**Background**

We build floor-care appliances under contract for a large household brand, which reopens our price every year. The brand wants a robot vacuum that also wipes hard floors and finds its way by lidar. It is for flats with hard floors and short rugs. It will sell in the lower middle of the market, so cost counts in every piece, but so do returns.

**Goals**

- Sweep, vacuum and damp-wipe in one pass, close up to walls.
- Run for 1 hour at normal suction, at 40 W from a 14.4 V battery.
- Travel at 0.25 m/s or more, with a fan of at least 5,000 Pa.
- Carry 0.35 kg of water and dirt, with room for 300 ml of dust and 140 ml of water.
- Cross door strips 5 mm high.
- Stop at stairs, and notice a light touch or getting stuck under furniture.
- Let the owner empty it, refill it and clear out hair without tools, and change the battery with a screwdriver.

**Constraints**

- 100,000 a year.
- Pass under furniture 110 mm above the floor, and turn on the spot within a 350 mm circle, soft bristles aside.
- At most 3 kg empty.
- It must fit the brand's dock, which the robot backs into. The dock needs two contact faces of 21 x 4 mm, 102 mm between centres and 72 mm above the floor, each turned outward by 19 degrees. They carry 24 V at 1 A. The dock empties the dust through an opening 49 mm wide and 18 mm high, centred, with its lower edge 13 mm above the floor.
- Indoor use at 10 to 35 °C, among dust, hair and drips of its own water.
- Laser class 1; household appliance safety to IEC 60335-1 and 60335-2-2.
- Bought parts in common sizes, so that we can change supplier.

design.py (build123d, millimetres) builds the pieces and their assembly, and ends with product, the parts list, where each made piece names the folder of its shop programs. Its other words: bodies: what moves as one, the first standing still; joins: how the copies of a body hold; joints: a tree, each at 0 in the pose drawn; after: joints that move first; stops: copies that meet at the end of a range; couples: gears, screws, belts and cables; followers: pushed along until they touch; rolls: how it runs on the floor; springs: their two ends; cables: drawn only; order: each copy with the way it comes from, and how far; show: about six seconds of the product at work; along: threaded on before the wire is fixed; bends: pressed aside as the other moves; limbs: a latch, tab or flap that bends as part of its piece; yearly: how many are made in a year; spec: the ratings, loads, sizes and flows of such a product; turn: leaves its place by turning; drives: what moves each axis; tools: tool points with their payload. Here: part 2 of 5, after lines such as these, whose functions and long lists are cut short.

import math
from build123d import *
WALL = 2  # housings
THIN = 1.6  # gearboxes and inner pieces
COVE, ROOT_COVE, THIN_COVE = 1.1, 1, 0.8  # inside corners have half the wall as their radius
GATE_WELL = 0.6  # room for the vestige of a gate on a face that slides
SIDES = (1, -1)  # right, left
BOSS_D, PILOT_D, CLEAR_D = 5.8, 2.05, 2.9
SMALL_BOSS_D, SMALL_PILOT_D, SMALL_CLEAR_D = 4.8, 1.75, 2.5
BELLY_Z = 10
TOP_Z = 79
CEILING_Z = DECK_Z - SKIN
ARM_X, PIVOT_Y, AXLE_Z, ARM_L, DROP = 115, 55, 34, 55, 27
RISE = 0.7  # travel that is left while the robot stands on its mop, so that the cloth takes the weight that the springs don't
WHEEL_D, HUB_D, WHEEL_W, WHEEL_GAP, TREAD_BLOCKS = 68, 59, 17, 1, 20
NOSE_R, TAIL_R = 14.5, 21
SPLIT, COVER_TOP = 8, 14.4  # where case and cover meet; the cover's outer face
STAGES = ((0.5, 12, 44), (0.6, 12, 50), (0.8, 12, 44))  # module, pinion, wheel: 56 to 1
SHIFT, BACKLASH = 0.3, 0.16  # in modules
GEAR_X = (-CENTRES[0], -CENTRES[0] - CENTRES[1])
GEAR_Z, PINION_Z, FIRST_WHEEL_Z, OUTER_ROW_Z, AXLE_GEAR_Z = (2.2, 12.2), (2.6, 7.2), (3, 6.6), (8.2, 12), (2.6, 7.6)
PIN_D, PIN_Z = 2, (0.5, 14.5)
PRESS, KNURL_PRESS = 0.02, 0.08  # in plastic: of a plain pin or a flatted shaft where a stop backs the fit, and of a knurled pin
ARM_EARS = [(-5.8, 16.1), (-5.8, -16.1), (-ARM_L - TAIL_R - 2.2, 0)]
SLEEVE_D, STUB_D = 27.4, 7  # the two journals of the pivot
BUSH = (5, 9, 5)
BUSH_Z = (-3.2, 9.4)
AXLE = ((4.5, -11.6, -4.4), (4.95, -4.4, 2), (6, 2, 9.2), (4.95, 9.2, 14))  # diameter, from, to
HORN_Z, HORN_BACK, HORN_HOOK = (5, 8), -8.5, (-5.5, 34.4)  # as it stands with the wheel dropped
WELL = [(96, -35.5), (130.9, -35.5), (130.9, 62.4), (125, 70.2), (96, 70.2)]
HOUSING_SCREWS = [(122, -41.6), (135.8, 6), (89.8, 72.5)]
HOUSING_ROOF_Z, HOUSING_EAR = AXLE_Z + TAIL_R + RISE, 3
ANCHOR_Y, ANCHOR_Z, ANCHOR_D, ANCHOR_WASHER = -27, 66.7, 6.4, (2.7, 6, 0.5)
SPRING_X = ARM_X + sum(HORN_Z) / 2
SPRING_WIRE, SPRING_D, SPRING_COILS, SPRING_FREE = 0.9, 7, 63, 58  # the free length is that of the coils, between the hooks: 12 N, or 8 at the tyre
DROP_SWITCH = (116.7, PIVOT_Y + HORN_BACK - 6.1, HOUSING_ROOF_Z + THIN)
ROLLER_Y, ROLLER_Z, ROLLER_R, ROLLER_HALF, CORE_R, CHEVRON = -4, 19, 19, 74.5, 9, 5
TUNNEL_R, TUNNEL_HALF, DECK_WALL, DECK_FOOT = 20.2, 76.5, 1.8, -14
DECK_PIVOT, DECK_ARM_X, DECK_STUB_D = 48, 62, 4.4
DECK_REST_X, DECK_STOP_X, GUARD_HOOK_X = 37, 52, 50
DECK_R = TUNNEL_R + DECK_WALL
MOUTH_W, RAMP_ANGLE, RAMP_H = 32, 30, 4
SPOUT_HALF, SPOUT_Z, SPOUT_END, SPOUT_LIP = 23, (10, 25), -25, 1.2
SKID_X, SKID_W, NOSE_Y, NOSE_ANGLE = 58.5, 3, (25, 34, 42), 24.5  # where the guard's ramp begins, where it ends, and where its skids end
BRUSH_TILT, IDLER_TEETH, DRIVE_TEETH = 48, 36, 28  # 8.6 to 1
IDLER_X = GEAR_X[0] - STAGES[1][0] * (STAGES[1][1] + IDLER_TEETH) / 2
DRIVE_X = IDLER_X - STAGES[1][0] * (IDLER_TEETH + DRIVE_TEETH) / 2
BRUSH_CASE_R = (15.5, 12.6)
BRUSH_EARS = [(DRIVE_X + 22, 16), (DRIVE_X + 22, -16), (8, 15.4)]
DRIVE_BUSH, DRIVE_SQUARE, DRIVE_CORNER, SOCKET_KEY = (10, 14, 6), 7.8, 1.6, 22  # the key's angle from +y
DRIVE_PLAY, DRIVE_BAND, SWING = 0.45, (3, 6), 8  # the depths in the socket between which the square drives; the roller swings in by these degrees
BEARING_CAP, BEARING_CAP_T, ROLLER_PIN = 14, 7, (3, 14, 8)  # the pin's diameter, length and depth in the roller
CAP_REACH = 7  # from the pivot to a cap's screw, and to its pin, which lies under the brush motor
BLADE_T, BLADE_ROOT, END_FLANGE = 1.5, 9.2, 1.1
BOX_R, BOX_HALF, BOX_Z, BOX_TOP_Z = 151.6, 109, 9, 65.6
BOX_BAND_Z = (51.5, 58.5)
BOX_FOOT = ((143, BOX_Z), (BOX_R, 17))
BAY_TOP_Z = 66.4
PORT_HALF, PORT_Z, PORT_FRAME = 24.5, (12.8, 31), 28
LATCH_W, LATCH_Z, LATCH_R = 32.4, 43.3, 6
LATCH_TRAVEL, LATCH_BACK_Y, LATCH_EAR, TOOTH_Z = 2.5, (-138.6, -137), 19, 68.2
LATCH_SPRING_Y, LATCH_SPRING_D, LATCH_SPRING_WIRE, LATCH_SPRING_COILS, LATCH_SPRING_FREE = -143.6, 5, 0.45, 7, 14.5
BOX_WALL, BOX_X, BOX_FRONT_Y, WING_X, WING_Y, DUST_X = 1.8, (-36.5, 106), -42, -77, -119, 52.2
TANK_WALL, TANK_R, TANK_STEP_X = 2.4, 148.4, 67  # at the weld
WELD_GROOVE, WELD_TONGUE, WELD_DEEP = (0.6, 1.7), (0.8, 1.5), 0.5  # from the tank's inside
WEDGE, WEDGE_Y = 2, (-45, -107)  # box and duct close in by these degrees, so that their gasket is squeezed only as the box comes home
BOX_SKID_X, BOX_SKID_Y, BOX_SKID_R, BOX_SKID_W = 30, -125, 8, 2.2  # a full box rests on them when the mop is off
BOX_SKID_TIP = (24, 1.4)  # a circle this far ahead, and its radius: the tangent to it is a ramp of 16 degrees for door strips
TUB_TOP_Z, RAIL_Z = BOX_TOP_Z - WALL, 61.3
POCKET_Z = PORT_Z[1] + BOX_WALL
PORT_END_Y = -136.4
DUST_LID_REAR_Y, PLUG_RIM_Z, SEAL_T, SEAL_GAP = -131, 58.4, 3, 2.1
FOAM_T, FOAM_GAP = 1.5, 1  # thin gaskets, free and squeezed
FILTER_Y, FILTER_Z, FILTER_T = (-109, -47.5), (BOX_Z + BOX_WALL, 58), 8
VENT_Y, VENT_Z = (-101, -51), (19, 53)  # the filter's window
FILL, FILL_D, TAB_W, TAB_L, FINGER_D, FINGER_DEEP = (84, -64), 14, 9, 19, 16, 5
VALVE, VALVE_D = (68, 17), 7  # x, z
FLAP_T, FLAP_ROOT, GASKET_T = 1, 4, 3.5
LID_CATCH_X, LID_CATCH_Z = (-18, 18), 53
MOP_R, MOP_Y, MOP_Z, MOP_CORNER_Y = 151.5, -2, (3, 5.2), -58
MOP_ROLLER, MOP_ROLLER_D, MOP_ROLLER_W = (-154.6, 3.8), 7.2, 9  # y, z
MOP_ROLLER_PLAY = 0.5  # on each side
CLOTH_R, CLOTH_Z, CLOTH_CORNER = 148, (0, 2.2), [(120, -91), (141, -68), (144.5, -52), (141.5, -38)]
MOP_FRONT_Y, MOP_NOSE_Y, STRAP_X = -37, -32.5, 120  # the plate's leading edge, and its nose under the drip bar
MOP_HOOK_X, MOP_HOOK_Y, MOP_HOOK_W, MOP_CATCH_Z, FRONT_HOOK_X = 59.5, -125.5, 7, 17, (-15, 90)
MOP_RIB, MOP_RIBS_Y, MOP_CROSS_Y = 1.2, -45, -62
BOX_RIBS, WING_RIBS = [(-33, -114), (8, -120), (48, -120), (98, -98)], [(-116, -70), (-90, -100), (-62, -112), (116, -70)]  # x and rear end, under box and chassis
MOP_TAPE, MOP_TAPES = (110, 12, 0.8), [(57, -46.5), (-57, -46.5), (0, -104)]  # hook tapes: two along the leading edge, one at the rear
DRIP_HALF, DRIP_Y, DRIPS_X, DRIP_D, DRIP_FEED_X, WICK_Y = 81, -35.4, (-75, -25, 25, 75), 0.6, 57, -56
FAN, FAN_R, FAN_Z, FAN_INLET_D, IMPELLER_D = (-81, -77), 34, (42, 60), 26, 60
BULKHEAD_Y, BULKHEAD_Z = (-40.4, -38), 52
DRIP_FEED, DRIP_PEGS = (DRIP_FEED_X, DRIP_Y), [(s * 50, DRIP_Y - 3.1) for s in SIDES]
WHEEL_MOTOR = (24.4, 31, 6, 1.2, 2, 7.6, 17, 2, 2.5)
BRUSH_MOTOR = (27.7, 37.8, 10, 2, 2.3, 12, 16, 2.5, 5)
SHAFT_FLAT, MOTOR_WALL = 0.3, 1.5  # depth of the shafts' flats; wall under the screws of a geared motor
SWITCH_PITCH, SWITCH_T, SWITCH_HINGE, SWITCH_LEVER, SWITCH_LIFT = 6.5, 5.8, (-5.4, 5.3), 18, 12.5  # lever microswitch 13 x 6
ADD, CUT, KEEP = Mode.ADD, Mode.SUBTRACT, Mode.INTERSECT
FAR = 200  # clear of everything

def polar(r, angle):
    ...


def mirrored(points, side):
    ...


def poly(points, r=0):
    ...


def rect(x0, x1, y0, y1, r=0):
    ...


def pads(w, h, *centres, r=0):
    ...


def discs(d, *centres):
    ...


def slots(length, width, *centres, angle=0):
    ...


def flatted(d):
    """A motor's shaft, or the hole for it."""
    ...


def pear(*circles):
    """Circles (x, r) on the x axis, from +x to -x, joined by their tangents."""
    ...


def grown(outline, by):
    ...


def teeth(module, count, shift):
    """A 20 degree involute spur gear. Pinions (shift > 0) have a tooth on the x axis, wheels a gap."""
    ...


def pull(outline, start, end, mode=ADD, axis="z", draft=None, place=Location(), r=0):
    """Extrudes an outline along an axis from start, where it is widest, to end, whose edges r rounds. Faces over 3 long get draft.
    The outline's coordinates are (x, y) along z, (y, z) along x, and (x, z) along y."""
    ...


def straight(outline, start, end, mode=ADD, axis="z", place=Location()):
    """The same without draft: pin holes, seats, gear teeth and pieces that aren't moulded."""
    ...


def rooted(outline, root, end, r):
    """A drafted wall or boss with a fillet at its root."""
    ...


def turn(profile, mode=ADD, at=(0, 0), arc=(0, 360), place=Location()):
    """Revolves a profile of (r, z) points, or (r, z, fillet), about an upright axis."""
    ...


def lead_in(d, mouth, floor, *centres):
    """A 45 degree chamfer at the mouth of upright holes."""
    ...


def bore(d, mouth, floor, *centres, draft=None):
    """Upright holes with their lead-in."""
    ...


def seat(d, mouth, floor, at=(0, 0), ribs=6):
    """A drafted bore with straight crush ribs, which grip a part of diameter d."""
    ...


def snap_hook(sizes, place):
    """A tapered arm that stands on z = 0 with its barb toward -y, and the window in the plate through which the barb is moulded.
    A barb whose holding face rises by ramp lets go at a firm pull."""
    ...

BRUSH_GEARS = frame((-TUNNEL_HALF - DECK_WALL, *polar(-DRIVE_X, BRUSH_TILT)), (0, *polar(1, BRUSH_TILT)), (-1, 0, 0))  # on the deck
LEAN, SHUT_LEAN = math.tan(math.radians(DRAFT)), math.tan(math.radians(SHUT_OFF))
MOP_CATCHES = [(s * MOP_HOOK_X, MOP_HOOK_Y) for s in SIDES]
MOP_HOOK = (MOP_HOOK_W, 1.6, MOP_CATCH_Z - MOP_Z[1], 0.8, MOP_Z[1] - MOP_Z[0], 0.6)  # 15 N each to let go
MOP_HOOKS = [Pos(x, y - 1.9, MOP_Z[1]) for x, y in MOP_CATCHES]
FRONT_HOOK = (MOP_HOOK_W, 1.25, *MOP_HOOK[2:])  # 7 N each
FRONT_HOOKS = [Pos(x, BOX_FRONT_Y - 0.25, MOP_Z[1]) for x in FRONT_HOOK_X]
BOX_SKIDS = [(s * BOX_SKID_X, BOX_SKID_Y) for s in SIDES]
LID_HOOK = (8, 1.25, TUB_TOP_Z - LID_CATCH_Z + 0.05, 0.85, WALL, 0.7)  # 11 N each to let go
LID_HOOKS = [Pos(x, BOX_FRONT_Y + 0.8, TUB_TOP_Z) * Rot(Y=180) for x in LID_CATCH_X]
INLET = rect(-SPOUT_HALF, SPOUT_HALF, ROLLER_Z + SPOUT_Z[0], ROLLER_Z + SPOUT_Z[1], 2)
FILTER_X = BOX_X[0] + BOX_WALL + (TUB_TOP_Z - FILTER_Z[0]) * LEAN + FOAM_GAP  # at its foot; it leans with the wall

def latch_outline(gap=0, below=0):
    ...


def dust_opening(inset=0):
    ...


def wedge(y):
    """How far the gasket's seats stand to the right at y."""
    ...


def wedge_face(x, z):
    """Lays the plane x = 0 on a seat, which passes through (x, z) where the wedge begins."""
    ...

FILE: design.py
def filter_window(mode):
    """Its rear edge is a ramp, up which the duct's gasket rides."""
    left, (rear, front), (low, high) = BOX_X[0], VENT_Y, VENT_Z
    pull(rect(rear + 2.6, front, low, high, 2), left - 3, left + 3, mode, "x")
    straight(poly([(-1, rear), (0, rear), (1.5, rear + 2.6), (1.5, rear + 5), (-1, rear + 5)]), low + 2, high - 2, mode, place=wedge_face(left, TUB_TOP_Z))


def front_openings(mode):
    """The inlet, and the seat of the check valve."""
    straight(INLET, BOX_FRONT_Y, BOX_FRONT_Y - 3, mode, "y")
    straight(discs(VALVE_D + 0.06, VALVE), BOX_FRONT_Y, BOX_FRONT_Y - 3.5, mode, "y")


def tank_outline(by=0):
    """It is open to the rear, where the box's face bounds it."""
    left, right, front, step_x, step_y = DUST_X + TANK_WALL - by, BOX_X[1] - TANK_WALL + by, BOX_FRONT_Y - TANK_WALL + by, TANK_STEP_X - by, WING_Y - by
    return poly([(left, front), (right, front), (right, -FAR), (step_x, -FAR), (step_x, step_y), (left, step_y)], 2)


def weld_seam(inner, outer):
    """A band round the tank, and along the ledge of the box's face."""
    inside, outside = discs(2 * (TANK_R + inner)), discs(2 * (TANK_R + outer))
    ledge = (outside - inside) & (rect(WING_X + 4 - outer, outer - 25, -FAR, 0) + rect(25 - outer, TANK_STEP_X + 2, -FAR, 0))
    return (tank_outline(outer) & outside) - (tank_outline(inner) & inside) + ledge


def rear_openings(mode):
    """The latch's window, and the emptying port with the hole in its end wall."""
    straight(latch_outline(0.7, LATCH_TRAVEL - 0.7) & rect(-FAR, FAR, 0, BOX_TOP_Z), -BOX_R, -146, mode, "y")
    port = rect(-PORT_HALF, PORT_HALF, *PORT_Z, 1)
    pull(port, -BOX_R, PORT_END_Y, mode, "y", r=THIN_COVE)
    pull(grown(port, 1), -BOX_R, 3 - BOX_R, mode, "y", 20)  # its mouth flares
    straight(rect(4.5 - PORT_HALF, PORT_HALF - 4.5, PORT_Z[0] + 2.2, PORT_Z[1] - 5.5, 1), PORT_END_Y, PORT_END_Y + 3, mode, "y")


def box_rooms():
    """Dust room, tank, and the dry rooms round the mop's catches, with all corners rounded.."""
    left, w, floor = BOX_X[0], BOX_WALL, BOX_Z + BOX_WALL
    (foot_r, _), (_, foot_z) = BOX_FOOT
    with BuildPart(mode=Mode.PRIVATE) as rooms:
        pull(rect(left + w, DUST_X, -FAR, BOX_FRONT_Y - w, 3), TUB_TOP_Z, BOX_Z)
        pull(tank_outline(), TUB_TOP_Z, BOX_Z)
        pull(rect(DUST_X + TANK_WALL, TANK_STEP_X - TANK_WALL, -FAR, WING_Y - TANK_WALL, 2), TUB_TOP_Z, BOX_Z)
        pull(rect(WING_X + w, left + 0.2, -FAR, WING_Y - w, 3), TUB_TOP_Z, BOX_Z)
        turn([(0, floor), (foot_r - 0.7, floor, 3), (TANK_R - 0.45, foot_z - 0.5, 3), (TANK_R, TUB_TOP_Z), (0, TUB_TOP_Z)], KEEP)
        pull(rect(-PORT_HALF - 2, PORT_HALF + 2, -FAR, PORT_END_Y + 2.2, 2), floor, POCKET_Z, CUT)  # the port's tunnel
        pull(rect(-LATCH_EAR - 2.4, LATCH_EAR + 2.4, -FAR, PORT_END_Y + 2.2), floor, TUB_TOP_Z, CUT)  # the latch's pocket
        fillet([edge for edge in rooms.edges() if edge.center().Z < TUB_TOP_Z - 1], ROOT_COVE)
    return rooms.part


def make_box():
    (left, right), w, floor = BOX_X, BOX_WALL, BOX_Z + BOX_WALL
    foot_z = BOX_FOOT[1][1]
    rail = FILTER_X + FILTER_T + 0.05
    with BuildPart() as box:
        turn([(0, BOX_Z), *BOX_FOOT, (BOX_R, BOX_BAND_Z[0]), (BOX_R - 0.6, BOX_BAND_Z[0] + 0.6), (BOX_R - 0.6, BOX_BAND_Z[1] - 0.6), (BOX_R, BOX_BAND_Z[1]),
              (BOX_R - 0.1, BOX_TOP_Z), (0, BOX_TOP_Z)], arc=(180, 360))
        straight(discs(2 * BOX_R) & rect(-PORT_FRAME, PORT_FRAME, -FAR, -130), BOX_Z, foot_z)  # the port's frame
        straight(rect(-BOX_HALF, BOX_HALF, -FAR, -90) + rect(-BOX_HALF, BOX_HALF, -100, 0), BOX_Z, BOX_TOP_Z, KEEP)
        with BuildPart(mode=CUT) as beside:  # beside the tub only the face and two rails are left
            pull(discs(2 * BOX_R - 3.8), BOX_Z - 1, BOX_TOP_Z + 1)
            straight(rect(-FAR, FAR, -FAR, 1), BOX_Z - 1, foot_z)
            gasket_seat = [(left + 1.2, BOX_FRONT_Y), *[(left + wedge(y), y) for y in WEDGE_Y], (left, WEDGE_Y[1] - 2)]
            pull(poly([*gasket_seat, (left, WING_Y), (WING_X, WING_Y), (WING_X, -FAR), (right, -FAR), (right, BOX_FRONT_Y)]), TUB_TOP_Z, BOX_Z - 2, CUT)
            fillet([beside.edges().sort_by_distance((x, -math.sqrt((BOX_R - 2)**2 - x**2), LATCH_Z))[0] for x in (WING_X, right)], THIN_COVE)
            straight(rect(right - 1, BOX_HALF, -FAR, BOX_FRONT_Y - 1) + rect(left - 7, left + 1, WING_Y - 1, BOX_FRONT_Y - 1), RAIL_Z + 0.2, TUB_TOP_Z, CUT)
            fillet(beside.edges().sort_by_distance((left + wedge(FAN[1]), FAN[1], RAIL_Z))[0], THIN_COVE)
            straight(rect(-FAR, FAR, -FAR, 1), TUB_TOP_Z, BOX_TOP_Z + 2, CUT)
        straight(discs(2 * (BOX_R - 1.1)), TUB_TOP_Z, BOX_TOP_Z, CUT)
        with BuildPart(mode=CUT):
            add(box_rooms())
            for y, s in zip(FILTER_Y, SIDES):  # the filter's rails
                edge, back = y - s * 0.05, y - s * 2 if s > 0 else BOX_FRONT_Y
                pull(poly([(left, edge), (rail, edge), (rail, y + s * 3), (rail + w, y + s * 3), (rail + w, back), (left, back)]), floor, 26, CUT)
            for x, y in MOP_CATCHES:  # catches of the mop's rear hooks
                pull(rect(x - 5.7, x + 5.7, y - 4.2, WING_Y - 1), floor, MOP_CATCH_Z, CUT)
        pull(pads(MOP_HOOK_W + 0.8, 5.4, *[(x, y + 0.5) for x, y in MOP_CATCHES]), BOX_Z, MOP_CATCH_Z, CUT)
        straight(pads(MOP_HOOK_W + 1.4, 4, *[(x, MOP_CATCH_Z + 2) for x in FRONT_HOOK_X]), BOX_FRONT_Y, BOX_FRONT_Y - 1.25, CUT, "y")  # catches of its front hooks
        straight(weld_seam(*WELD_GROOVE), TUB_TOP_Z - WELD_DEEP, TUB_TOP_Z, CUT)
        with BuildPart():
            pull(pads(BOX_SKID_W, 36, *[(x, y + 9) for x, y in BOX_SKIDS]), BOX_Z, MOP_Z[0])
            straight(Pos(BOX_SKID_Y, MOP_Z[0] + 0.2 + BOX_SKID_R) * pear(BOX_SKID_TIP, (0, BOX_SKID_R)), -FAR, FAR, KEEP, "x")
        with BuildPart(mode=CUT):  # the latch's room, and the slot for its ears
            pull(rect(-LATCH_W / 2 - 0.8, LATCH_W / 2 + 0.8, -FAR, LATCH_BACK_Y[1]), TUB_TOP_Z, POCKET_Z)
            pull(rect(-LATCH_EAR - 0.45, LATCH_EAR + 0.45, LATCH_BACK_Y[0] - 0.42, LATCH_BACK_Y[1] + 0.42), TUB_TOP_Z, POCKET_Z)
            pull(discs(8, (0, LATCH_BACK_Y[1] + 0.42 + GATE_WELL - 4)), TUB_TOP_Z, POCKET_Z)  # the latch's gate runs in this flute
            pull(discs(2 * BOX_R - 4.3), BOX_TOP_Z, POCKET_Z, KEEP, r=THIN_COVE)
            straight(discs(LATCH_SPRING_D - 1.2, (0, LATCH_SPRING_Y)), POCKET_Z, POCKET_Z + 3, CUT)
        rear_openings(CUT)
        front_openings(CUT)
        filter_window(CUT)
        for x in LID_CATCH_X:  # beads for the dust lid
            y, z = BOX_FRONT_Y, LID_CATCH_Z
            straight(poly([(y - 0.3, z), (y + 0.65, z), (y + 0.65, z + 0.5), (y - 0.3, z + 2.4)]), x - 4, x + 4, axis="x")
    return box.part


def make_tank_cover():
    """It shuts the tank and the dry rooms, and keeps the latch in. Its tongue is welded ultrasonically into the tub's groove, whose side gaps take the flash;
    the 0.3 energy director on the tongue's tip is drawn melted.."""
    (left, right), finger, tab = BOX_X, (FILL[0], FILL[1] - TAB_L - 2), (FILL[0], FILL[1] - TAB_L / 2)
    with BuildPart() as cover:
        straight(poly([(DUST_X, BOX_FRONT_Y), (DUST_X, DUST_LID_REAR_Y - 1), (left, DUST_LID_REAR_Y - 1), (left, WING_Y), (WING_X, WING_Y), (WING_X, -FAR), (right, -FAR), (right, BOX_FRONT_Y)]), TUB_TOP_Z, BOX_TOP_Z)
        straight(discs(2 * BOX_R - 2.5), TUB_TOP_Z, BOX_TOP_Z, KEEP)
        straight(weld_seam(*WELD_TONGUE), TUB_TOP_Z - WELD_DEEP, TUB_TOP_Z)
        pull(rect(left + BOX_WALL + 0.2, DUST_X - 0.2, DUST_LID_REAR_Y - 1.8, DUST_LID_REAR_Y), TUB_TOP_Z, PLUG_RIM_Z)  # the seal's fourth side
        straight(rect(left + BOX_WALL + 0.2, DUST_X, DUST_LID_REAR_Y - 1.8, DUST_LID_REAR_Y - 0.9), TUB_TOP_Z, BOX_TOP_Z)
        straight(rect(-LATCH_W / 2 - 0.7, LATCH_W / 2 + 0.7, -FAR, LATCH_BACK_Y[1] + 1.7), TUB_TOP_Z, BOX_TOP_Z, CUT)
        # the plug and its tab lie in a recess, and the tab's end reaches over a well for the finger
        pull(discs(FILL_D + 9, FILL) + pads(TAB_W + 4.6, TAB_L, tab), TUB_TOP_Z, TUB_TOP_Z - 1.6)
        pull(discs(FINGER_D + 2 * BOX_WALL, finger), TUB_TOP_Z, TUB_TOP_Z - FINGER_DEEP)
        straight(discs(FILL_D + 5.4, FILL) + pads(TAB_W + 1, TAB_L, tab), BOX_TOP_Z - 1.6, BOX_TOP_Z, CUT)
        pull(discs(FINGER_D, finger), BOX_TOP_Z, BOX_TOP_Z - FINGER_DEEP, CUT)
        straight(discs(FILL_D, FILL), TUB_TOP_Z - 2, BOX_TOP_Z, CUT)
    return cover.part


def make_dust_lid():
    """A plate with a plug rim, two snap hooks, and two fins that wedge the filter on its seal.."""
    back = FILTER_X + FILTER_T - (TUB_TOP_Z - FILTER_Z[0]) * LEAN
    fins, low = [(back + 3, y + s * 9) for y, s in zip(FILTER_Y, SIDES)], FILTER_Z[1] - 4.5
    with BuildPart() as lid:
        straight(rect(BOX_X[0] + 0.3, DUST_X - 0.25, DUST_LID_REAR_Y - 0.6, BOX_FRONT_Y, 1) + pads(14, 5.2, *[(x, BOX_FRONT_Y) for x in LID_CATCH_X]), TUB_TOP_Z, BOX_TOP_Z)
        for place in LID_HOOKS:
            snap_hook(LID_HOOK, place)
        pull(dust_opening(SEAL_GAP), TUB_TOP_Z, PLUG_RIM_Z)
        straight(dust_opening(0.25), TUB_TOP_Z, TUB_TOP_Z - 2)  # centres the lid and backs the seal
        pull(dust_opening(SEAL_GAP + 1.4), PLUG_RIM_Z, TUB_TOP_Z, CUT)
        pull(pads(6, 1.4, *fins), TUB_TOP_Z, low)
        straight(poly([(back - 0.2, low + 3.4), (back + 1.8, low), (back - 0.2, low)]), *FILTER_Y, CUT, "y")
    return lid.part


def make_lid_seal():
    """A foam band round the plug rim, squeezed by 30 %.."""
    outside = (SEAL_GAP - SEAL_T) / 2
    with BuildPart() as seal:
        straight(dust_opening(outside) - dust_opening(outside + SEAL_T), 0, 3)
    return seal.part


def make_fill_plug():
    """The head's underside lies on z = 0.."""
    r = FILL_D / 2 + 0.15
    with BuildPart() as plug:
        turn([(0, 1.4), (r + 2.2, 1.4, 0.5), (r + 2.2, 0), (r, 0), (r, -3.4), (r - 0.7, -4.6), (r - 1.6, -4.6), (r - 1.7, 0), (0, 0)])
        straight(rect(-TAB_W / 2, TAB_W / 2, -TAB_L, -r + 1, 2), 0, 1.4)  # pull tab, with a ridge to grip
        straight(slots(TAB_W - 2, 1.4, (0, 1.5 - TAB_L)), -1, 0)
        straight(discs(1.4), 0, 1.4, CUT)  # lets air into the tank
    return plug.part


def make_latch():
    """A finger scoop that slides down; its tooth stands behind the shell's catch."""
    back, front = LATCH_BACK_Y
    with BuildPart() as latch:
        pull(latch_outline() & rect(-FAR, FAR, 0, BOX_TOP_Z - 0.2), back, -BOX_R, axis="y")
        pull(latch_outline(-WALL), -BOX_R, back, CUT, "y", 6)
        straight(discs(2 * BOX_R - 0.6), 0, TOP_Z, KEEP)
        straight(rect(-LATCH_EAR, LATCH_EAR, POCKET_Z + LATCH_TRAVEL, TUB_TOP_Z, 1) + rect(-LATCH_W / 2, LATCH_W / 2, 60, BOX_TOP_Z - 0.2), back, front, axis="y")
        straight(poly([(back, BOX_TOP_Z - 0.2), (back, TOOTH_Z), (back + 0.5, TOOTH_Z), (front, BAY_TOP_Z), (front, BOX_TOP_Z - 0.2)]), -8, 8, axis="x")
        pull(pads(LATCH_SPRING_D - 1.6, 2.4, (0, LATCH_Z - 1)), back, back - 2.2, axis="y")  # stops the spring from walking forward
    return latch.part


def make_flap(width, height):
    """Rubber sheet, glued along its top edge, which lies on y = 0.."""
    with BuildPart() as flap:
        straight(rect(-width / 2, width / 2, -height, 0, 1.5), 0, FLAP_T)
    return flap.part


def make_inlet_flap():
    return make_flap(2 * SPOUT_HALF + 4, SPOUT_Z[1] - SPOUT_Z[0] + 7)


def make_port_flap():
    return make_flap(2 * PORT_HALF - 3, PORT_Z[1] - PORT_Z[0] - 2)


def filter_frame():
    return rect(*FILTER_Y, *FILTER_Z) - grown(rect(*FILTER_Y, *FILTER_Z), -3)


def make_filter():
    """Bought: mesh, sponge and pleated paper in a frame, 62 x 47 x 8."""
    (y0, y1), (z0, z1), pleats = FILTER_Y, FILTER_Z, 28
    fold = [(y0 + 2 + k * (y1 - y0 - 4) / pleats, 6.4 if k % 2 else 1) for k in range(pleats + 1)]
    with BuildPart() as cartridge:
        straight(filter_frame(), 0, FILTER_T)
        straight(poly([*fold, *[(y, deep + 1) for y, deep in fold[::-1]]]), z0 + 2, z1 - 2, axis="y")
    return cartridge.part


def make_filter_seal():
    """Foam on the filter's frame, squeezed by a third, so that no dust passes by."""
    with BuildPart() as seal:
        straight(filter_frame() & rect(*FILTER_Y, FILTER_Z[0] + ROOT_COVE, FAR), 0, FOAM_T)
    return seal.part


def make_check_valve():
    """Bought."""
    with BuildPart() as valve:
        turn([(1, -11), (VALVE_D / 2 - 0.5, -11), (VALVE_D / 2, -10), (VALVE_D / 2, 0), (4.5, 0), (4.5, 1), (2, 1), (2, 5), (1.6, 5.5), (1, 5.5)])
    return valve.part


# ---------------------------------------------------------------- mop


def make_mop_plate():
    (low, high), (roller_y, roller_z) = MOP_Z, MOP_ROLLER
    corner_x = math.sqrt(MOP_R**2 - MOP_CORNER_Y**2)
    edge = [(FAR, MOP_CORNER_Y), (corner_x, MOP_CORNER_Y), (corner_x - 1, BOX_FRONT_Y - 1), (STRAP_X - 1, BOX_FRONT_Y - 1), (STRAP_X - 5, MOP_FRONT_Y), (DRIP_HALF + 4, MOP_FRONT_Y), (DRIP_HALF, MOP_NOSE_Y)]
    rib_outline = lambda x, rear: rect(x - MOP_RIB / 2, x + MOP_RIB / 2, rear, MOP_RIBS_Y)
    with BuildPart() as plate:
        turn([(0, low), (MOP_R - 0.8, low), (MOP_R, low + 0.8), (MOP_R, high + 1.4), (MOP_R - 1.6, high + 1.4), (MOP_R - 1.6, high), (0, high)], at=(0, MOP_Y), arc=(180, 360))
        straight(rect(-FAR, FAR, MOP_CORNER_Y, 0), high, high + 2, CUT)
        straight(poly([(FAR, -FAR), *edge, *mirrored(edge[::-1], -1), (-FAR, -FAR)]), low, high + 2, KEEP)
        straight(poly([(MOP_FRONT_Y, low), (MOP_NOSE_Y, low), (MOP_NOSE_Y, low + 1)]), -FAR, FAR, CUT, "x")
        # ribs across the whole width bear on box and chassis, and ride under the chassis on a ramp
        for x, rear in BOX_RIBS:
            pull(rib_outline(x, rear), high, BOX_Z)
        for x, rear in WING_RIBS:
            pull(rib_outline(x, rear), high, BELLY_Z - 0.2)
            straight(poly([(MOP_RIBS_Y, BELLY_Z - 2), (MOP_RIBS_Y, BELLY_Z), (MOP_RIBS_Y - 8, BELLY_Z)]), x - MOP_RIB, x + MOP_RIB, CUT, "x")
        pull(pads(2 * WING_RIBS[-1][0], MOP_RIB, (0, MOP_CROSS_Y)) + pads(84, MOP_RIB, (0, -135)), high, BOX_Z)
        for x in DRIPS_X:  # troughs take the water from the drip bar to holes over the cloth's back
            trough = rect(x - 3, x + 3, WICK_Y - 2, MOP_NOSE_Y - 1, 1)
            straight(grown(trough, 1) - trough, high, high + 1.8)
            straight(discs(3, (x, WICK_Y)), low, high, CUT)
        straight(pads(MOP_TAPE[0] + 0.4, MOP_TAPE[1] + 0.4, *MOP_TAPES, r=2), low, low + MOP_TAPE[2], CUT)  # the hook tapes lie flush
        straight(pads(BOX_SKID_W + 1.2, 15, *[(x, y + 1.5) for x, y in BOX_SKIDS]), low, high, CUT)
        for place in FRONT_HOOKS:
            snap_hook(FRONT_HOOK, place)
        for place in MOP_HOOKS:
            snap_hook(MOP_HOOK, place)
            pull(rect(-MOP_HOOK_W / 2, MOP_HOOK_W / 2, 3.4, 5), 0, BOX_Z + 3 - high, place=place)  # holds the barb in its catch
        for s in SIDES:  # the roller's fork
            straight(slots(7, 5.4, (roller_y + 1.1, roller_z + 0.4)), s * (MOP_ROLLER_W / 2 + MOP_ROLLER_PLAY), s * (MOP_ROLLER_W / 2 + 2.5), axis="x")
        straight(pads(MOP_ROLLER_W + 2 * MOP_ROLLER_PLAY, MOP_ROLLER_D + 1.4, (0, roller_y)), 0, BOX_Z, CUT)
        straight(discs(PIN_D - KNURL_PRESS, MOP_ROLLER), -7.5, 7.5, CUT, "x")
    return plate.part


def make_mop_roller():
    r, half, hole = MOP_ROLLER_D / 2, MOP_ROLLER_W / 2, PIN_D / 2 + 0.1
    end = [(hole, half - GATE_WELL), (r - 1.3, half - GATE_WELL), (r - 1.2, half), (r - 0.2, half, 0.8)]  # a well keeps the gate's vestige off the fork
    with BuildPart() as roller:
        turn([*end, (r, 0), *[(p[0], -p[1], *p[2:]) for p in end[::-1]]])
    return roller.part


def cloth_outline():
    with BuildSketch() as outline:
        with BuildLine():
            Polyline(*CLOTH_CORNER, *mirrored(CLOTH_CORNER[::-1], -1))
            ThreePointArc(CLOTH_CORNER[0], (0, -CLOTH_R), (-CLOTH_CORNER[0][0], CLOTH_CORNER[0][1]))
        make_face()
        fillet(outline.vertices(), 6)
    return outline.sketch


def make_mop_cloth():
    with BuildPart() as cloth:
        straight(grown(cloth_outline(), -3), *CLOTH_Z)
    return cloth.part


def make_loop_backing():
    """Bought: open-knit loop fabric, sewn in under the binding."""
    with BuildPart() as backing:
        straight(grown(cloth_outline(), -3), CLOTH_Z[1], MOP_Z[0])
    return backing.part


def make_cloth_binding():
    """Bought tape, sewn round the cloth's edge."""
    with BuildPart() as binding:
        straight(cloth_outline() - grown(cloth_outline(), -3), CLOTH_Z[0], MOP_Z[0])
        fillet(binding.faces().sort_by(Axis.Z)[0].outer_wire().edges(), 1)
    return binding.part


def make_corner_strap(side):
    """Bought elastic tape, sewn to the binding; the plate's corner is tucked under it."""
    band = cloth_outline() & rect(*sorted((side * STRAP_X, side * FAR)), MOP_CORNER_Y + 0.3, BOX_FRONT_Y - 1)
    with BuildPart() as strap:
        straight(band, MOP_Z[1], MOP_Z[1] + 0.6)
        straight(band - grown(cloth_outline(), -2.5), MOP_Z[0], MOP_Z[1])
    return strap.part


def make_hook_tape():
    with BuildPart() as tape:
        straight(pads(*MOP_TAPE[:2], r=2), 0, MOP_TAPE[2])
    return tape.part


def make_drip_bar():
    """A level groove, which the belly shuts, with four jets. The pump runs in bursts of 80 ml a minute;
    then each jet takes 1.5 kPa and the groove only 0.2, so that they share the water within a tenth.."""
    low = BELLY_Z - 2.6
    with BuildPart() as bar:
        straight(rect(-DRIP_HALF, DRIP_HALF, DRIP_Y - 4.6, DRIP_Y + 3.2, 1), low, BELLY_Z)
        straight(slots(2 * DRIPS_X[-1] + 3, 3, (0, DRIP_Y)), low + 1.2, BELLY_Z, CUT)
        straight(discs(DRIP_D, *[(x, DRIP_Y) for x in DRIPS_X]), low, BELLY_Z, CUT)
        straight(discs(1.6, *DRIP_PEGS), BELLY_Z, BELLY_Z + 1.4)
    return bar.part


# ---------------------------------------------------------------- gearboxes


def motor_screws(sizes):
    return [(0, s * sizes[6] / 2) for s in SIDES]


def gear_case(outline, ears, pins, motor):
    """A tub open to +z, with screw ears, seats for the gear pins, and the motor's holes at the origin."""
    pull(outline, SPLIT, 0)
    pull(discs(SMALL_BOSS_D + 0.2, *ears), SPLIT, 0)
    pull(grown(outline, -THIN), SPLIT, THIN, CUT, r=THIN_COVE)
    straight(discs(4.6, *[(x, 0) for x in pins]), THIN, GEAR_Z[0] - 0.2)
    straight(discs(PIN_D - PRESS, *[(x, 0) for x in pins]), PIN_Z[0], SPLIT, CUT)
    straight(discs(PIN_D - 0.6, *[(x, 0) for x in pins]) + discs(motor[2] + 0.1) + discs(motor[7] + 0.3, *motor_screws(motor)), 0, SPLIT, CUT)
    straight(discs(2 * motor[7] + 0.4, *motor_screws(motor)), MOTOR_WALL, THIN, CUT)


def gear_cover(outline, hood, ears, pins):
    """A flange with a raised hood over the outer row of gears, and blind seats for their pins."""
    pins = [(x, 0) for x in pins]
    pull(outline, SPLIT, SPLIT + THIN, draft=2)
    straight(discs(SMALL_BOSS_D + 0.2, *ears), SPLIT, SPLIT + THIN)
    pull(hood, SPLIT + THIN, COVER_TOP)
    pull(grown(hood, -THIN), SPLIT, COVER_TOP - THIN, CUT, r=THIN_COVE)
    pull(rect(2.1, 5.6, -0.7, 0.7), COVER_TOP - 1, SPLIT)  # keeps the pinion on its shaft
    straight(discs(4.6, *pins), GEAR_Z[1] + 0.2, COVER_TOP + 1)
    bore(PIN_D - PRESS, GEAR_Z[1] + 0.2, PIN_Z[1] + 0.05, *pins)
    straight(discs(SMALL_CLEAR_D, *ears), SPLIT, SPLIT + THIN, CUT)


def make_pinion(shaft_d):
    m, count, _ = STAGES[0]
    with BuildPart() as pinion:
        straight(teeth(m, count, SHIFT), *PINION_Z)
        straight(flatted(shaft_d - PRESS), *PINION_Z, CUT)
        lead_in(shaft_d - PRESS, *PINION_Z)
    return pinion.part


def make_wheel_pinion():
    return make_pinion(WHEEL_MOTOR[4])


def make_brush_pinion():
    return make_pinion(BRUSH_MOTOR[4])


def toothed_wheel(module, count, low, high, hub_d):
    """Rim and hub on a web 1.6 thick."""
    rim, deep = module * (count - 3.1) - 3, (high - low - THIN) / 2
    straight(teeth(module, count, -SHIFT), low, high)
    straight(discs(rim) - discs(hub_d), low, low + deep, CUT)
    straight(discs(rim) - discs(hub_d), high - deep, high, CUT)


def make_first_gear():
    with BuildPart() as gear:
        toothed_wheel(STAGES[0][0], STAGES[0][2], *FIRST_WHEEL_Z, 8.6)
        straight(teeth(*STAGES[1][:2], SHIFT), FIRST_WHEEL_Z[1], GEAR_Z[1])
        straight(discs(4.4), GEAR_Z[0], FIRST_WHEEL_Z[0])
        straight(discs(PIN_D + 0.1), *GEAR_Z, CUT)
    return gear.part


def make_second_gear():
    with BuildPart() as gear:
        toothed_wheel(STAGES[1][0], STAGES[1][2], *OUTER_ROW_Z, 7)
        straight(teeth(*STAGES[2][:2], SHIFT), GEAR_Z[0], 9.3)
        straight(discs(4.4), OUTER_ROW_Z[1], GEAR_Z[1])
        straight(discs(PIN_D + 0.1), *GEAR_Z, CUT)
    return gear.part

def make_axle_gear():
    with BuildPart() as gear:
        toothed_wheel(STAGES[2][0], STAGES[2][2], *AXLE_GEAR_Z, 10.6)
        straight(discs(10.6), AXLE_GEAR_Z[1], AXLE[2][2] - 0.2)
        bore(AXLE[2][0] - 0.08, AXLE_GEAR_Z[0], AXLE[2][2], draft=0)
    return gear.part


# ---------------------------------------------------------------- wheel modules

ARM_OUTLINE = pear((0, NOSE_R), (-ARM_L, TAIL_R))


def dropped(point):
    """Where a point of the dropped arm lies when the arm is up."""
    return polar(math.hypot(*point), math.degrees(math.atan2(point[1], point[0])) - DROP)


def make_wheel_arm(side):
    (hook_x, hook_y), axle = HORN_HOOK, (-ARM_L, 0)
    horn = [(HORN_BACK, 8), (4, 8), (hook_x + 2.6, hook_y - 2), (hook_x, hook_y - 0.6), (hook_x, hook_y + 0.6), (hook_x + 2, hook_y + 1.6), (hook_x + 2, hook_y + 3), (HORN_BACK, hook_y + 3)]
    with BuildPart() as arm:
        straight(poly([(x, side * y) for x, y in map(dropped, horn)]), *HORN_Z)
        gear_case(ARM_OUTLINE, ARM_EARS, GEAR_X, WHEEL_MOTOR)
        bore(SMALL_PILOT_D, SPLIT, 1.2, *ARM_EARS)
        # the sleeve round the motor ends in the pivot's inner journal
        can, end = WHEEL_MOTOR[0] / 2, WELL[0][0] - ARM_X
        turn([(can + 0.1, 0, THIN_COVE), (can - 1, 0), (can - 1, 0.5), (NOSE_R - 0.1, 0.5), (NOSE_R - 0.1, 0), (NOSE_R - 0.3, end + 0.3), (SLEEVE_D / 2, end + 0.3), (SLEEVE_D / 2 - 0.04, end - 2.1), (can + 0.35, end - 2.1)])
        rooted(discs(BUSH[1] + 3.6, axle), 0, BUSH_Z[0] - 1, THIN_COVE)
        seat(BUSH[1], THIN, BUSH_Z[0], axle)
        straight(discs(BUSH[0] + 1, axle), BUSH_Z[0] - 1, BUSH_Z[0], CUT)
    return arm.part


def make_right_wheel_arm():
    return make_wheel_arm(1)


def make_left_wheel_arm():
    return make_wheel_arm(-1)


def make_arm_cover():
    axle, end = (-ARM_L, 0), WELL[1][0] - ARM_X
    with BuildPart() as cover:
        gear_cover(ARM_OUTLINE, pear((0, 7), (GEAR_X[1], 18), (-ARM_L, 10.5)), ARM_EARS, GEAR_X)
        pull(discs(BUSH[1] + 3.6, axle), COVER_TOP - 1, BUSH_Z[1])
        straight(discs(BUSH[1] + 3.6, axle), COVER_TOP - 1, COVER_TOP + 1.1)
        seat(BUSH[1], BUSH_Z[1], BUSH_Z[1] + BUSH[2], axle)
        # the pivot's outer journal
        pull(discs(STUB_D + 3), COVER_TOP, end - 0.3, draft=5)
        straight(discs(STUB_D), end - 0.3, end + 2.2)
        pull(discs(STUB_D - 3.2), COVER_TOP - THIN, end + 0.8, CUT)
    return cover.part


def make_axle():
    """Two journals, with knurls for the gear and the hub."""
    profile = [p for d, low, high in AXLE for p in ((d / 2, low + 0.2), (d / 2, high - 0.2))]
    with BuildPart() as axle:
        turn([(0, AXLE[0][1]), (AXLE[0][0] / 2 - 0.2, AXLE[0][1]), *profile, (AXLE[-1][0] / 2 - 0.2, AXLE[-1][2]), (0, AXLE[-1][2])])
    return axle.part


WHEEL_Z = (-WHEEL_GAP - WHEEL_W, -WHEEL_GAP - WHEEL_W / 2, -WHEEL_GAP)  # inner face, middle, outer face


def wheel_rim(mode=ADD):
    """The hub's outside, with twelve keys for the tyre."""
    r, (inner, mid, out) = HUB_D / 2, WHEEL_Z
    turn([(0, inner), (r - 0.1, inner), (r, mid), (r - 0.1, out), (0, out)], mode)
    with BuildSketch() as keys:
        with PolarLocations(r, 12, 15):
            Rectangle(2, 5)
    straight(keys.sketch, mid - 2, mid + 2, mode)


def make_hub():
    """Open toward the gearbox, which lies on z = 0. A ring round the gearbox's boss is the dust labyrinth."""
    r, (inner, mid, out) = HUB_D / 2, WHEEL_Z
    web, boss = inner + WALL, AXLE[0][2] - 0.3
    with BuildSketch() as pockets:  # between six ribs
        add(discs(2 * (r - WALL)) - discs(17))
        with PolarLocations(r / 2, 6):
            Rectangle(r, 1.3, mode=CUT)
        fillet(pockets.vertices(), COVE)
    with BuildPart() as hub:
        wheel_rim()
        turn([(0, out), (7.1, out), (6.9, web, THIN_COVE), (4.6, web, THIN_COVE), (4.45, boss), (0, boss)], CUT)
        turn([(8.3, out), (r - 1.9, out), (r - WALL, mid), (8.5, mid)], CUT)
        pull(pockets.sketch, mid, web, CUT, r=THIN_COVE)
        bore(AXLE[0][0] - 0.06, boss, AXLE[0][1] - 0.3, draft=0)
        pull(discs(5.6), inner, AXLE[0][1] - 1.8, CUT)
    return hub.part


def make_tyre():
    """Moulded over the hub, with two staggered rows of tread blocks."""
    r, (inner, mid, out) = WHEEL_D / 2, WHEEL_Z
    with BuildPart() as tyre:
        turn([(0, inner), (r - 0.1, inner, 1), (r, mid), (r - 0.1, out, 1), (0, out)])
        wheel_rim(CUT)
        with BuildSketch() as grooves:
            with PolarLocations(r, TREAD_BLOCKS, 90 / TREAD_BLOCKS):
                RectangleRounded(4.4, 3.6, 0.6)
        pull(grooves.sketch, inner, mid - 0.8, CUT)
        pull(grooves.sketch, out, mid + 0.8, CUT, place=Rot(Z=180 / TREAD_BLOCKS))
    return tyre.part


def well_outline(side, by=0):
    return grown(poly(mirrored(WELL, side), 1.2), by) if by else poly(mirrored(WELL, side), 1.2)


def pivot_seats(side, mode=CUT, reach=2.6):
    """The half bearings of the wheel arm, in the chassis and in the housing."""
    straight(discs(SLEEVE_D + 0.3, (PIVOT_Y, AXLE_Z)), side * (WELL[0][0] - reach), side * (WELL[0][0] + 1), mode, "x")
    straight(discs(STUB_D + 0.3, (PIVOT_Y, AXLE_Z)), side * (WELL[1][0] - 1), side * (WELL[1][0] + reach), mode, "x")


def make_wheel_housing(side):
    roof, ears = HOUSING_ROOF_Z, mirrored(HOUSING_SCREWS, side)
    across = lambda a, b: sorted((side * a, side * b))
    with BuildPart() as fender_room:
        pull(rect(*across(WELL[0][0], ARM_X + 0.4), -45, 45), AXLE_Z, CEILING_Z)
        straight(discs(WHEEL_D + 3, (0, AXLE_Z + RISE)), -FAR, FAR, KEEP, "x")
        straight(rect(-FAR, FAR, -FAR, FAR), roof - 1, CEILING_Z, KEEP)
        fillet(fender_room.edges().filter_by(GeomType.LINE, reverse=True), THIN_COVE)
    with BuildPart() as housing:
        pull(rect(*across(WELL[0][0] - 1.7, ARM_X + 2.1), -45, 45), AXLE_Z, CEILING_Z)
        straight(discs(WHEEL_D + 3 + 2 * THIN, (0, AXLE_Z + RISE)), -FAR, FAR, KEEP, "x")
        straight(rect(-FAR, FAR, -FAR, FAR), roof, CEILING_Z, KEEP)
        pull(well_outline(side, 1.8), AXLE_Z, roof + THIN)
        fillet(housing.edges().filter_by(Axis.Y).sort_by_distance((side * (ARM_X + 2), 0, roof + THIN))[0], THIN_COVE)
        straight(slots(10, 7, (ears[0][0], ears[0][1] + 1.5), angle=90) + slots(10, 7, (ears[1][0] - side * 1.5, ears[1][1])) + poly(mirrored([(86.5, 69.2), (97, 69.2), (97, 75.8), (86.5, 75.8)], side), 2.5), AXLE_Z, AXLE_Z + HOUSING_EAR)
        pull(well_outline(side), AXLE_Z, roof, CUT, r=THIN_COVE)
        add(fender_room.part, mode=CUT)
        pivot_seats(side)
        straight(discs(CLEAR_D, *ears), AXLE_Z, AXLE_Z + HOUSING_EAR, CUT)
        straight(rect(*across(ARM_X + HORN_Z[0] - 0.5, ARM_X + HORN_Z[1] + 0.5), PIVOT_Y + HORN_BACK, 69.4), roof, roof + THIN, CUT)  # the horn's slot; its rear end is the drop stop
        pull(discs(ANCHOR_D, (side * SPRING_X, ANCHOR_Y)), roof + 0.5, ANCHOR_Z)
        pull(pads(1.4, 18, (side * SPRING_X, ANCHOR_Y + 9)), roof + 0.5, roof + 6.5)  # takes the spring's pull off the boss's root
        bore(PILOT_D, ANCHOR_Z, roof + THIN, (side * SPRING_X, ANCHOR_Y))
        switch_seat(DROP_SWITCH, side, roof + 0.5, DROP_SWITCH[2] - 6)
    return housing.part


def make_right_wheel_housing():
    return make_wheel_housing(1)


def make_left_wheel_housing():
    return make_wheel_housing(-1)


def switch_screw(at, side):
    return side * (at[0] - SWITCH_PITCH / 2), at[1]


def switch_seat(at, side, root, tip):
    """A boss from root to tip for the screw in a switch's inner hole, and a pin for its outer hole."""
    pull(discs(4.4, switch_screw(at, side)), root, tip)
    bore(1.6, at[2], at[2] - 4.8, switch_screw(at, side))
    straight(discs(1.9, (side * (at[0] + SWITCH_PITCH / 2), at[1])), at[2] - 0.5, at[2] + 2.5)


def make_coil(outside, wire, length):
    with BuildPart() as spring:
        straight(discs(outside) - discs(outside - 2 * wire), 0, length)
    return spring.part


HOOK = (PIVOT_Y + dropped(HORN_HOOK)[0], AXLE_Z + dropped(HORN_HOOK)[1])  # y, z
SPRING_ENDS = ((ANCHOR_Y + ANCHOR_D / 2, HOOK[1]), (HOOK[0] - 5.2, HOOK[1]))
SPRING_L = SPRING_ENDS[1][0] - SPRING_ENDS[0][0]


def make_wheel_spring():
    return make_coil(SPRING_D, SPRING_WIRE, SPRING_L)


def make_latch_spring():
    return make_coil(LATCH_SPRING_D, LATCH_SPRING_WIRE, LATCH_Z - POCKET_Z)


# ---------------------------------------------------------------- brush deck, about the roller's axis

BRUSH_OUTLINE = pear((0, BRUSH_CASE_R[0]), (DRIVE_X, BRUSH_CASE_R[1]))
BRUSH_PINS = (GEAR_X[0], IDLER_X)
DECK_BOSSES = [((p := (BRUSH_GEARS * Pos(*ear)).position).Y, p.Z) for ear in BRUSH_EARS[:2]]
GUARD_HOOK, GUARD_HOOK_Y = (7, 1.6, 2.4 - DECK_FOOT, 0.9, 1.8, 0.5), DECK_R + 1.8  # 8 N each to let go
RAMP_TOP = (-MOUTH_W / 2 - RAMP_H * math.tan(math.radians(RAMP_ANGLE)), DECK_FOOT + RAMP_H)  # y, z
GUARD_HOOKS = [Rot(Z=a) * Pos(s * GUARD_HOOK_X, GUARD_HOOK_Y, DECK_FOOT) for a in (0, 180) for s in SIDES]


def spout_outline(by=0):
    """Its sides have draft upward."""
    side = [(SPOUT_HALF + by, SPOUT_Z[0] - by), (SPOUT_HALF + by - (SPOUT_Z[1] - SPOUT_Z[0] + 2 * by) * LEAN, SPOUT_Z[1] + by)]
    return poly([*side, *mirrored(side[::-1], -1)], 2 + by)


def drive_holes(mode):
    """In the deck's left end: for the drive gear and the gear case's screws."""
    end = TUNNEL_HALF + DECK_WALL
    straight(discs(DRIVE_BUSH[0] + 1.5), -end, 1 - TUNNEL_HALF, mode, "x")
    pull(discs(SMALL_PILOT_D, *DECK_BOSSES), -end, 7.6 - end, mode, "x")


def make_brush_deck():
    end, w, cap = TUNNEL_HALF + DECK_WALL, DECK_WALL, BEARING_CAP / 2
    with BuildPart() as deck:
        straight(discs(2 * DECK_R), -end, end, axis="x")
        pull(pads(2 * end, 3 * DECK_R), 0, DECK_R + 1, KEEP)
        pull(pads(2 * end, 2 * DECK_R), 0, DECK_FOOT)
        for to in (cap + w, DECK_FOOT):  # the bearing cap's pocket
            pull(rect(TUNNEL_HALF, TUNNEL_HALF + BEARING_CAP_T + 1.7, -cap - 2.1, cap + 2.1), 0, to)
        fillet([edge for edge in deck.edges().filter_by_position(Axis.X, end - 0.3, end + 0.3) if edge.length > 5 and abs(edge.center().Y) < cap + 2.5 and edge.is_interior], THIN_COVE)
        for by, front in ((THIN, -4.4), (THIN + SPOUT_LIP, SPOUT_END + SPOUT_LIP)):  # the spout, and the lip that holds the bellows' bead
            with BuildPart():
                straight(spout_outline(by), front, SPOUT_END, axis="y")
                pull(rect(-FAR, FAR, -FAR, front), SPOUT_Z[0] - by, SPOUT_Z[1] + by, KEEP)
        pull(rect(-SPOUT_HALF - 4.5, SPOUT_HALF + 4.5, -DECK_R, -DECK_R / 2), 0, SPOUT_Z[0] + 2)
        for s in SIDES:  # pivot arms with stubs, rests, and the guard's catches
            straight(rect(TUNNEL_R, DECK_PIVOT + 3.5, -3, 3, 1), s * DECK_ARM_X - 1.4, s * DECK_ARM_X + 1.4, axis="x")
            straight(discs(DECK_STUB_D, (DECK_PIVOT, 0)), s * DECK_ARM_X, s * (DECK_ARM_X + 7.5), axis="x")
            straight(pads(6, 11, (s * DECK_REST_X, -DECK_R - 4.4)), 0, 2.4)
            straight(pads(9, 2 * DECK_R + 3, (s * GUARD_HOOK_X, 0)), 0, 2.4)
        (top_y, top_z), (front_y, front_z) = sorted(DECK_BOSSES)
        pull(rect(0.2 - end, 9 - end, top_y - 2.4, top_y + 2.4), TUNNEL_R, top_z + 2.4)
        pull(rect(0.2 - end, 9 - end, TUNNEL_R - 2, front_y + 2.4), 0, front_z + 2.4)
        pull(rect(w - end, 7.4 - end, DECK_R + 0.2, front_y + 0.8), 0, front_z - 2.2, CUT)
        straight(discs(4.2, *DECK_BOSSES), -end, 1 - end, axis="x")
        with BuildPart(mode=CUT) as tunnel:
            straight(discs(2 * TUNNEL_R), -TUNNEL_HALF, TUNNEL_HALF, axis="x")
            pull(pads(2 * TUNNEL_HALF, 3 * TUNNEL_R), 0, DECK_R, KEEP)
            pull(pads(2 * (TUNNEL_HALF - DECK_FOOT * LEAN), 2 * (TUNNEL_R - DECK_FOOT * LEAN)), DECK_FOOT, 0)
            fillet([edge for edge in tunnel.edges() if abs(edge.center().X) > ROLLER_HALF and edge.bounding_box().size.Z > 1], THIN_COVE)
        straight(poly([(-TUNNEL_R - 0.75, DECK_FOOT), (-TUNNEL_R, DECK_FOOT + 0.75), (-TUNNEL_R, DECK_FOOT)]), -ROLLER_HALF, ROLLER_HALF, CUT, "x")  # clears the fillet behind the guard's ramp
        pull(rect(TUNNEL_HALF - 2, TUNNEL_HALF + BEARING_CAP_T - 0.1, -cap - 0.35, cap + 0.35, COVE), DECK_FOOT, cap, CUT, r=THIN_COVE)
        pull(spout_outline(), SPOUT_END, -6, CUT, "y")
        drive_holes(CUT)
    return deck.part


def nose_point(y, above=0):
    """A point on or over the guard's front ramp."""
    return y, DECK_FOOT - 1.8 + (y - NOSE_Y[0]) * math.tan(math.radians(NOSE_ANGLE)) + above


def make_brush_guard():
    """The frame round the mouth, with a ramp for the lip; four hooks latch it on the deck, and a post keeps the bearing cap up.
    Its front rises as a ramp, which two skids carry on into the belly, so that a sill lifts the deck."""
    end, (start, tip, skid) = TUNNEL_HALF + DECK_WALL, NOSE_Y
    with BuildPart() as guard:
        straight(rect(-end, end, -GUARD_HOOK_Y - 2.4, tip, 3) + rect(end - 5, TUNNEL_HALF + BEARING_CAP_T + 2.4, -9, 9, 2), DECK_FOOT - 1.8, DECK_FOOT)
        chamfer(guard.faces().sort_by(Axis.Z)[0].edges(), 0.8)
        straight(poly([nose_point(start), nose_point(tip), (tip, DECK_FOOT - 1.8)]), -end, end, CUT, "x")
        straight(poly([nose_point(start), nose_point(tip), nose_point(tip, 1), (tip - 1.6, nose_point(tip, 1)[1]), (start + 0.8, DECK_FOOT), (start, DECK_FOOT)]), 0.8 - end, end - 0.8, axis="x")
        for s in SIDES:
            straight(poly([nose_point(start + 2), nose_point(skid), nose_point(skid, 1.5), nose_point(skid - 3.3, 3), nose_point(start + 2, 3)]), s * SKID_X - SKID_W / 2, s * SKID_X + SKID_W / 2, axis="x")
        pull(pads(2 * TUNNEL_HALF - 1, MOUTH_W, r=2), DECK_FOOT, DECK_FOOT - 1.8, CUT, draft=RAMP_ANGLE)
        with BuildPart():
            straight(poly([(-MOUTH_W / 2, DECK_FOOT), RAMP_TOP, (0.2 - TUNNEL_R, RAMP_TOP[1]), (0.05 - TUNNEL_R, DECK_FOOT)]), -TUNNEL_HALF, TUNNEL_HALF, axis="x")
            pull(pads(ROW_L * 2, FAR), DECK_FOOT, RAMP_TOP[1], KEEP)
        fillet(guard.edges().sort_by_distance((0, -TUNNEL_R, DECK_FOOT))[0], THIN_COVE)
        pull(pads(1.8, BEARING_CAP, (TUNNEL_HALF + BEARING_CAP_T / 2, 0)), DECK_FOOT, -BEARING_CAP / 2)
        pull(pads(2 * GUARD_HOOK_X - 12, 1.4, (0, TUNNEL_R - 0.75)), DECK_FOOT, DECK_FOOT + 1.5)  # with the ramp it locates the guard in the tunnel
        for place in GUARD_HOOKS:
            snap_hook(GUARD_HOOK, place)
    return guard.part


def make_floor_lip():
    """It reaches from the guard's ramp to the floor, and leads what the roller throws back up into the tunnel."""
    return make_flap(2 * ROW_L - 1, (ROLLER_Z + RAMP_TOP[1]) / math.cos(math.radians(RAMP_ANGLE)))


def make_pivot_cap():
    """Its underside lies on z = 0, across the deck's stub."""
    with BuildPart() as cap:
        straight(slots(20, 5.6, angle=90), 0, WALL)
        straight(discs(DECK_STUB_D + 3.6) & rect(-FAR, FAR, 0, FAR), -1.4, 1.4, axis="x")
        straight(discs(DECK_STUB_D + 0.3), -3, 3, CUT, "x")
        straight(discs(SMALL_CLEAR_D, (0, CAP_REACH), (0, -CAP_REACH)), 0, WALL, CUT)
    return cap.part


def make_brush_gear_case():
    with BuildPart() as case:
        gear_case(BRUSH_OUTLINE, BRUSH_EARS, BRUSH_PINS, BRUSH_MOTOR)
        pull(discs(SMALL_CLEAR_D + 0.1, *BRUSH_EARS[:2]), SPLIT, 0, CUT)
        bore(SMALL_PILOT_D, SPLIT, 1.2, BRUSH_EARS[2])
        pull(discs(4.6, (IDLER_X, 0)), GEAR_Z[0] - 0.2, SPLIT - 0.2, draft=1)
        rooted(discs(DRIVE_BUSH[1] + 3.8, (DRIVE_X, 0)), THIN, 1 + DRIVE_BUSH[2], THIN_COVE)
        straight(discs(PIN_D - PRESS, (IDLER_X, 0)), PIN_Z[0], SPLIT, CUT)
        straight(discs(DRIVE_BUSH[0] + 1, (DRIVE_X, 0)), 0, SPLIT, CUT)
        seat(DRIVE_BUSH[1], 1 + DRIVE_BUSH[2], 1, (DRIVE_X, 0), 3)
    return case.part


def make_brush_gear_cover():
    with BuildPart() as cover:
        gear_cover(BRUSH_OUTLINE, pear((0, 6), (IDLER_X, 13.5), (DRIVE_X, 11.6)), BRUSH_EARS, BRUSH_PINS)
        straight(discs(DRIVE_BUSH[0], (DRIVE_X, 0)), GEAR_Z[1] + 0.2, COVER_TOP - 1)  # thrust pad of the drive gear
    return cover.part


def make_idler_gear():
    with BuildPart() as gear:
        toothed_wheel(STAGES[1][0], IDLER_TEETH, *OUTER_ROW_Z, 5.4)
        straight(discs(4.4), SPLIT, GEAR_Z[1])
        straight(discs(PIN_D + 0.1), SPLIT, GEAR_Z[1], CUT)
    return gear.part


def make_drive_gear():
    """Gear, journal and the square that drives the roller."""
    square, mouth = pads(DRIVE_SQUARE, DRIVE_SQUARE, r=DRIVE_CORNER), ROLLER_HALF + END_FLANGE - TUNNEL_HALF - DECK_WALL
    shoulder, band = mouth + 0.3, mouth - DRIVE_BAND[1]
    with BuildPart() as gear:
        straight(teeth(STAGES[1][0], DRIVE_TEETH, SHIFT), SPLIT + 0.4, GEAR_Z[1])
        straight(discs(DRIVE_BUSH[0] + 2.6), 1.2 + DRIVE_BUSH[2], SPLIT + 0.4)
        pull(discs(DRIVE_BUSH[0] - 0.04), SPLIT, shoulder)
        pull(square, shoulder, band)
        pull(grown(square, -0.1), band, band - 1.4, draft=20)
        pull(discs(DRIVE_BUSH[0] - 3.2), GEAR_Z[1], shoulder + 1.6, CUT)
        pull(discs(DRIVE_SQUARE - 3.4), shoulder + 1.6, band + 0.2, CUT)
    return gear.part


ROWS = [Rot(X=a) * Pos(s * ROLLER_HALF / 2, 0, 0) * Rot(Z=s * CHEVRON) for a in range(0, 360, 90) for s in SIDES]  # half rows, standing on +z
ROW_L, RIB_TOP = ROLLER_HALF - 2, BLADE_ROOT + 2.2


def core_bore(side, mode):
    pull(discs(2 * CORE_R - 3), side * ROLLER_HALF, side, mode, "x", 0.55, r=THIN_COVE)
    if side < 0:  # the notches for the socket's keys
        straight(pads(3 * CORE_R, 2) & discs(2 * CORE_R + 0.02), -ROLLER_HALF, 3 - ROLLER_HALF, mode, "x", Rot(X=SOCKET_KEY))


def make_roller_core():
    """A tube with four chevron grooves; the socket is keyed into its left end."""
    with BuildPart() as core:
        straight(discs(2 * CORE_R), -ROLLER_HALF, ROLLER_HALF, axis="x")
        for row in ROWS:
            pull(pads(ROW_L + 3.4, BLADE_T + 2.6), CORE_R - 2.2, RIB_TOP, place=row)
        straight(discs(2 * ROLLER_R), -ROLLER_HALF, ROLLER_HALF, KEEP, "x")
        for row in ROWS:
            straight(pads(ROW_L, BLADE_T), BLADE_ROOT, ROLLER_R, CUT, place=row)
        for s in SIDES:
            core_bore(s, CUT)
    return core.part


END_R, END_L = CORE_R - 1.54, 9


def roller_end():
    """A plug that is cemented into the core; its flange stands on z = 0."""
    turn([(0, 0), (END_R + 3.5, 0), (END_R + 3.5, END_FLANGE), (END_R, END_FLANGE), (END_R - 0.08, END_L - 0.4), (END_R - 0.5, END_L), (0, END_L)])


def make_roller_socket():
    with BuildPart() as end:
        roller_end()
        straight(pads(2, 1.8, *[(s * (CORE_R - 1.1), 0) for s in SIDES]), END_FLANGE, END_FLANGE + 2.8, place=Rot(Z=SOCKET_KEY - BRUSH_TILT))
        square = grown(pads(DRIVE_SQUARE, DRIVE_SQUARE, r=DRIVE_CORNER), DRIVE_PLAY / 2)
        pull(square, 0, END_L - 1.5, CUT)
        straight(discs(2.6), 0, END_L - 1.5 + GATE_WELL, CUT)  # for the drive gear's gate
        pull(grown(square, DRIVE_BAND[0] * math.tan(math.radians(SWING))), 0, DRIVE_BAND[0] + 0.5, CUT, draft=SWING)
    return end.part


def make_roller_plug():
    with BuildPart() as end:
        roller_end()
        turn([(END_R - 1.5, END_L), (END_R - 1.7, 1.6), (4.1, 1.6), (4, END_L)], CUT)
        bore(ROLLER_PIN[0] - KNURL_PRESS, 0, ROLLER_PIN[2], draft=0)
    return end.part


def make_felt_washer():
    """Keeps hair out of the brush's gearbox."""
    with BuildPart() as washer:
        straight(discs(2 * CORE_R) - discs(DRIVE_BUSH[0] + 0.2), 0, 0.8)
    return washer.part


def make_bearing_cap():
    """The block in which the roller's pin turns; its inner face lies on z = 0."""
    with BuildPart() as cap:
        pull(pads(BEARING_CAP, BEARING_CAP, r=1.5), 0, BEARING_CAP_T, r=THIN_COVE)
        pull(pads(BEARING_CAP - 3, BEARING_CAP - 3, r=0.5), BEARING_CAP_T, THIN, CUT)
        pull(discs(6.4), THIN, BEARING_CAP_T)
        bore(ROLLER_PIN[0] + 0.15, 0, BEARING_CAP_T - 1, draft=0)
    return cap.part


def make_roller_blade():
    with BuildPart() as blade:
        straight(rect(-ROW_L / 2, ROW_L / 2, 0, ROLLER_R - BLADE_ROOT, 0.5), -BLADE_T / 2, BLADE_T / 2)
    return blade.part


def make_bristle_strip():
    """Bought: nylon tufts on a spine."""
    high, tufts = ROLLER_R - BLADE_ROOT, 18
    with BuildPart() as strip:
        straight(rect(-ROW_L / 2, ROW_L / 2, 0, 2.2) + pads(2.2, high, *[((k + 0.5 - tufts / 2) * ROW_L / tufts, high / 2) for k in range(tufts)]), -BLADE_T / 2, BLADE_T / 2)
    return strip.part


BULKHEAD_FACES, BEAD_Y = [y - ROLLER_Y for y in BULKHEAD_Y], (SPOUT_END + SPOUT_LIP, SPOUT_END + SPOUT_LIP + 1.4)
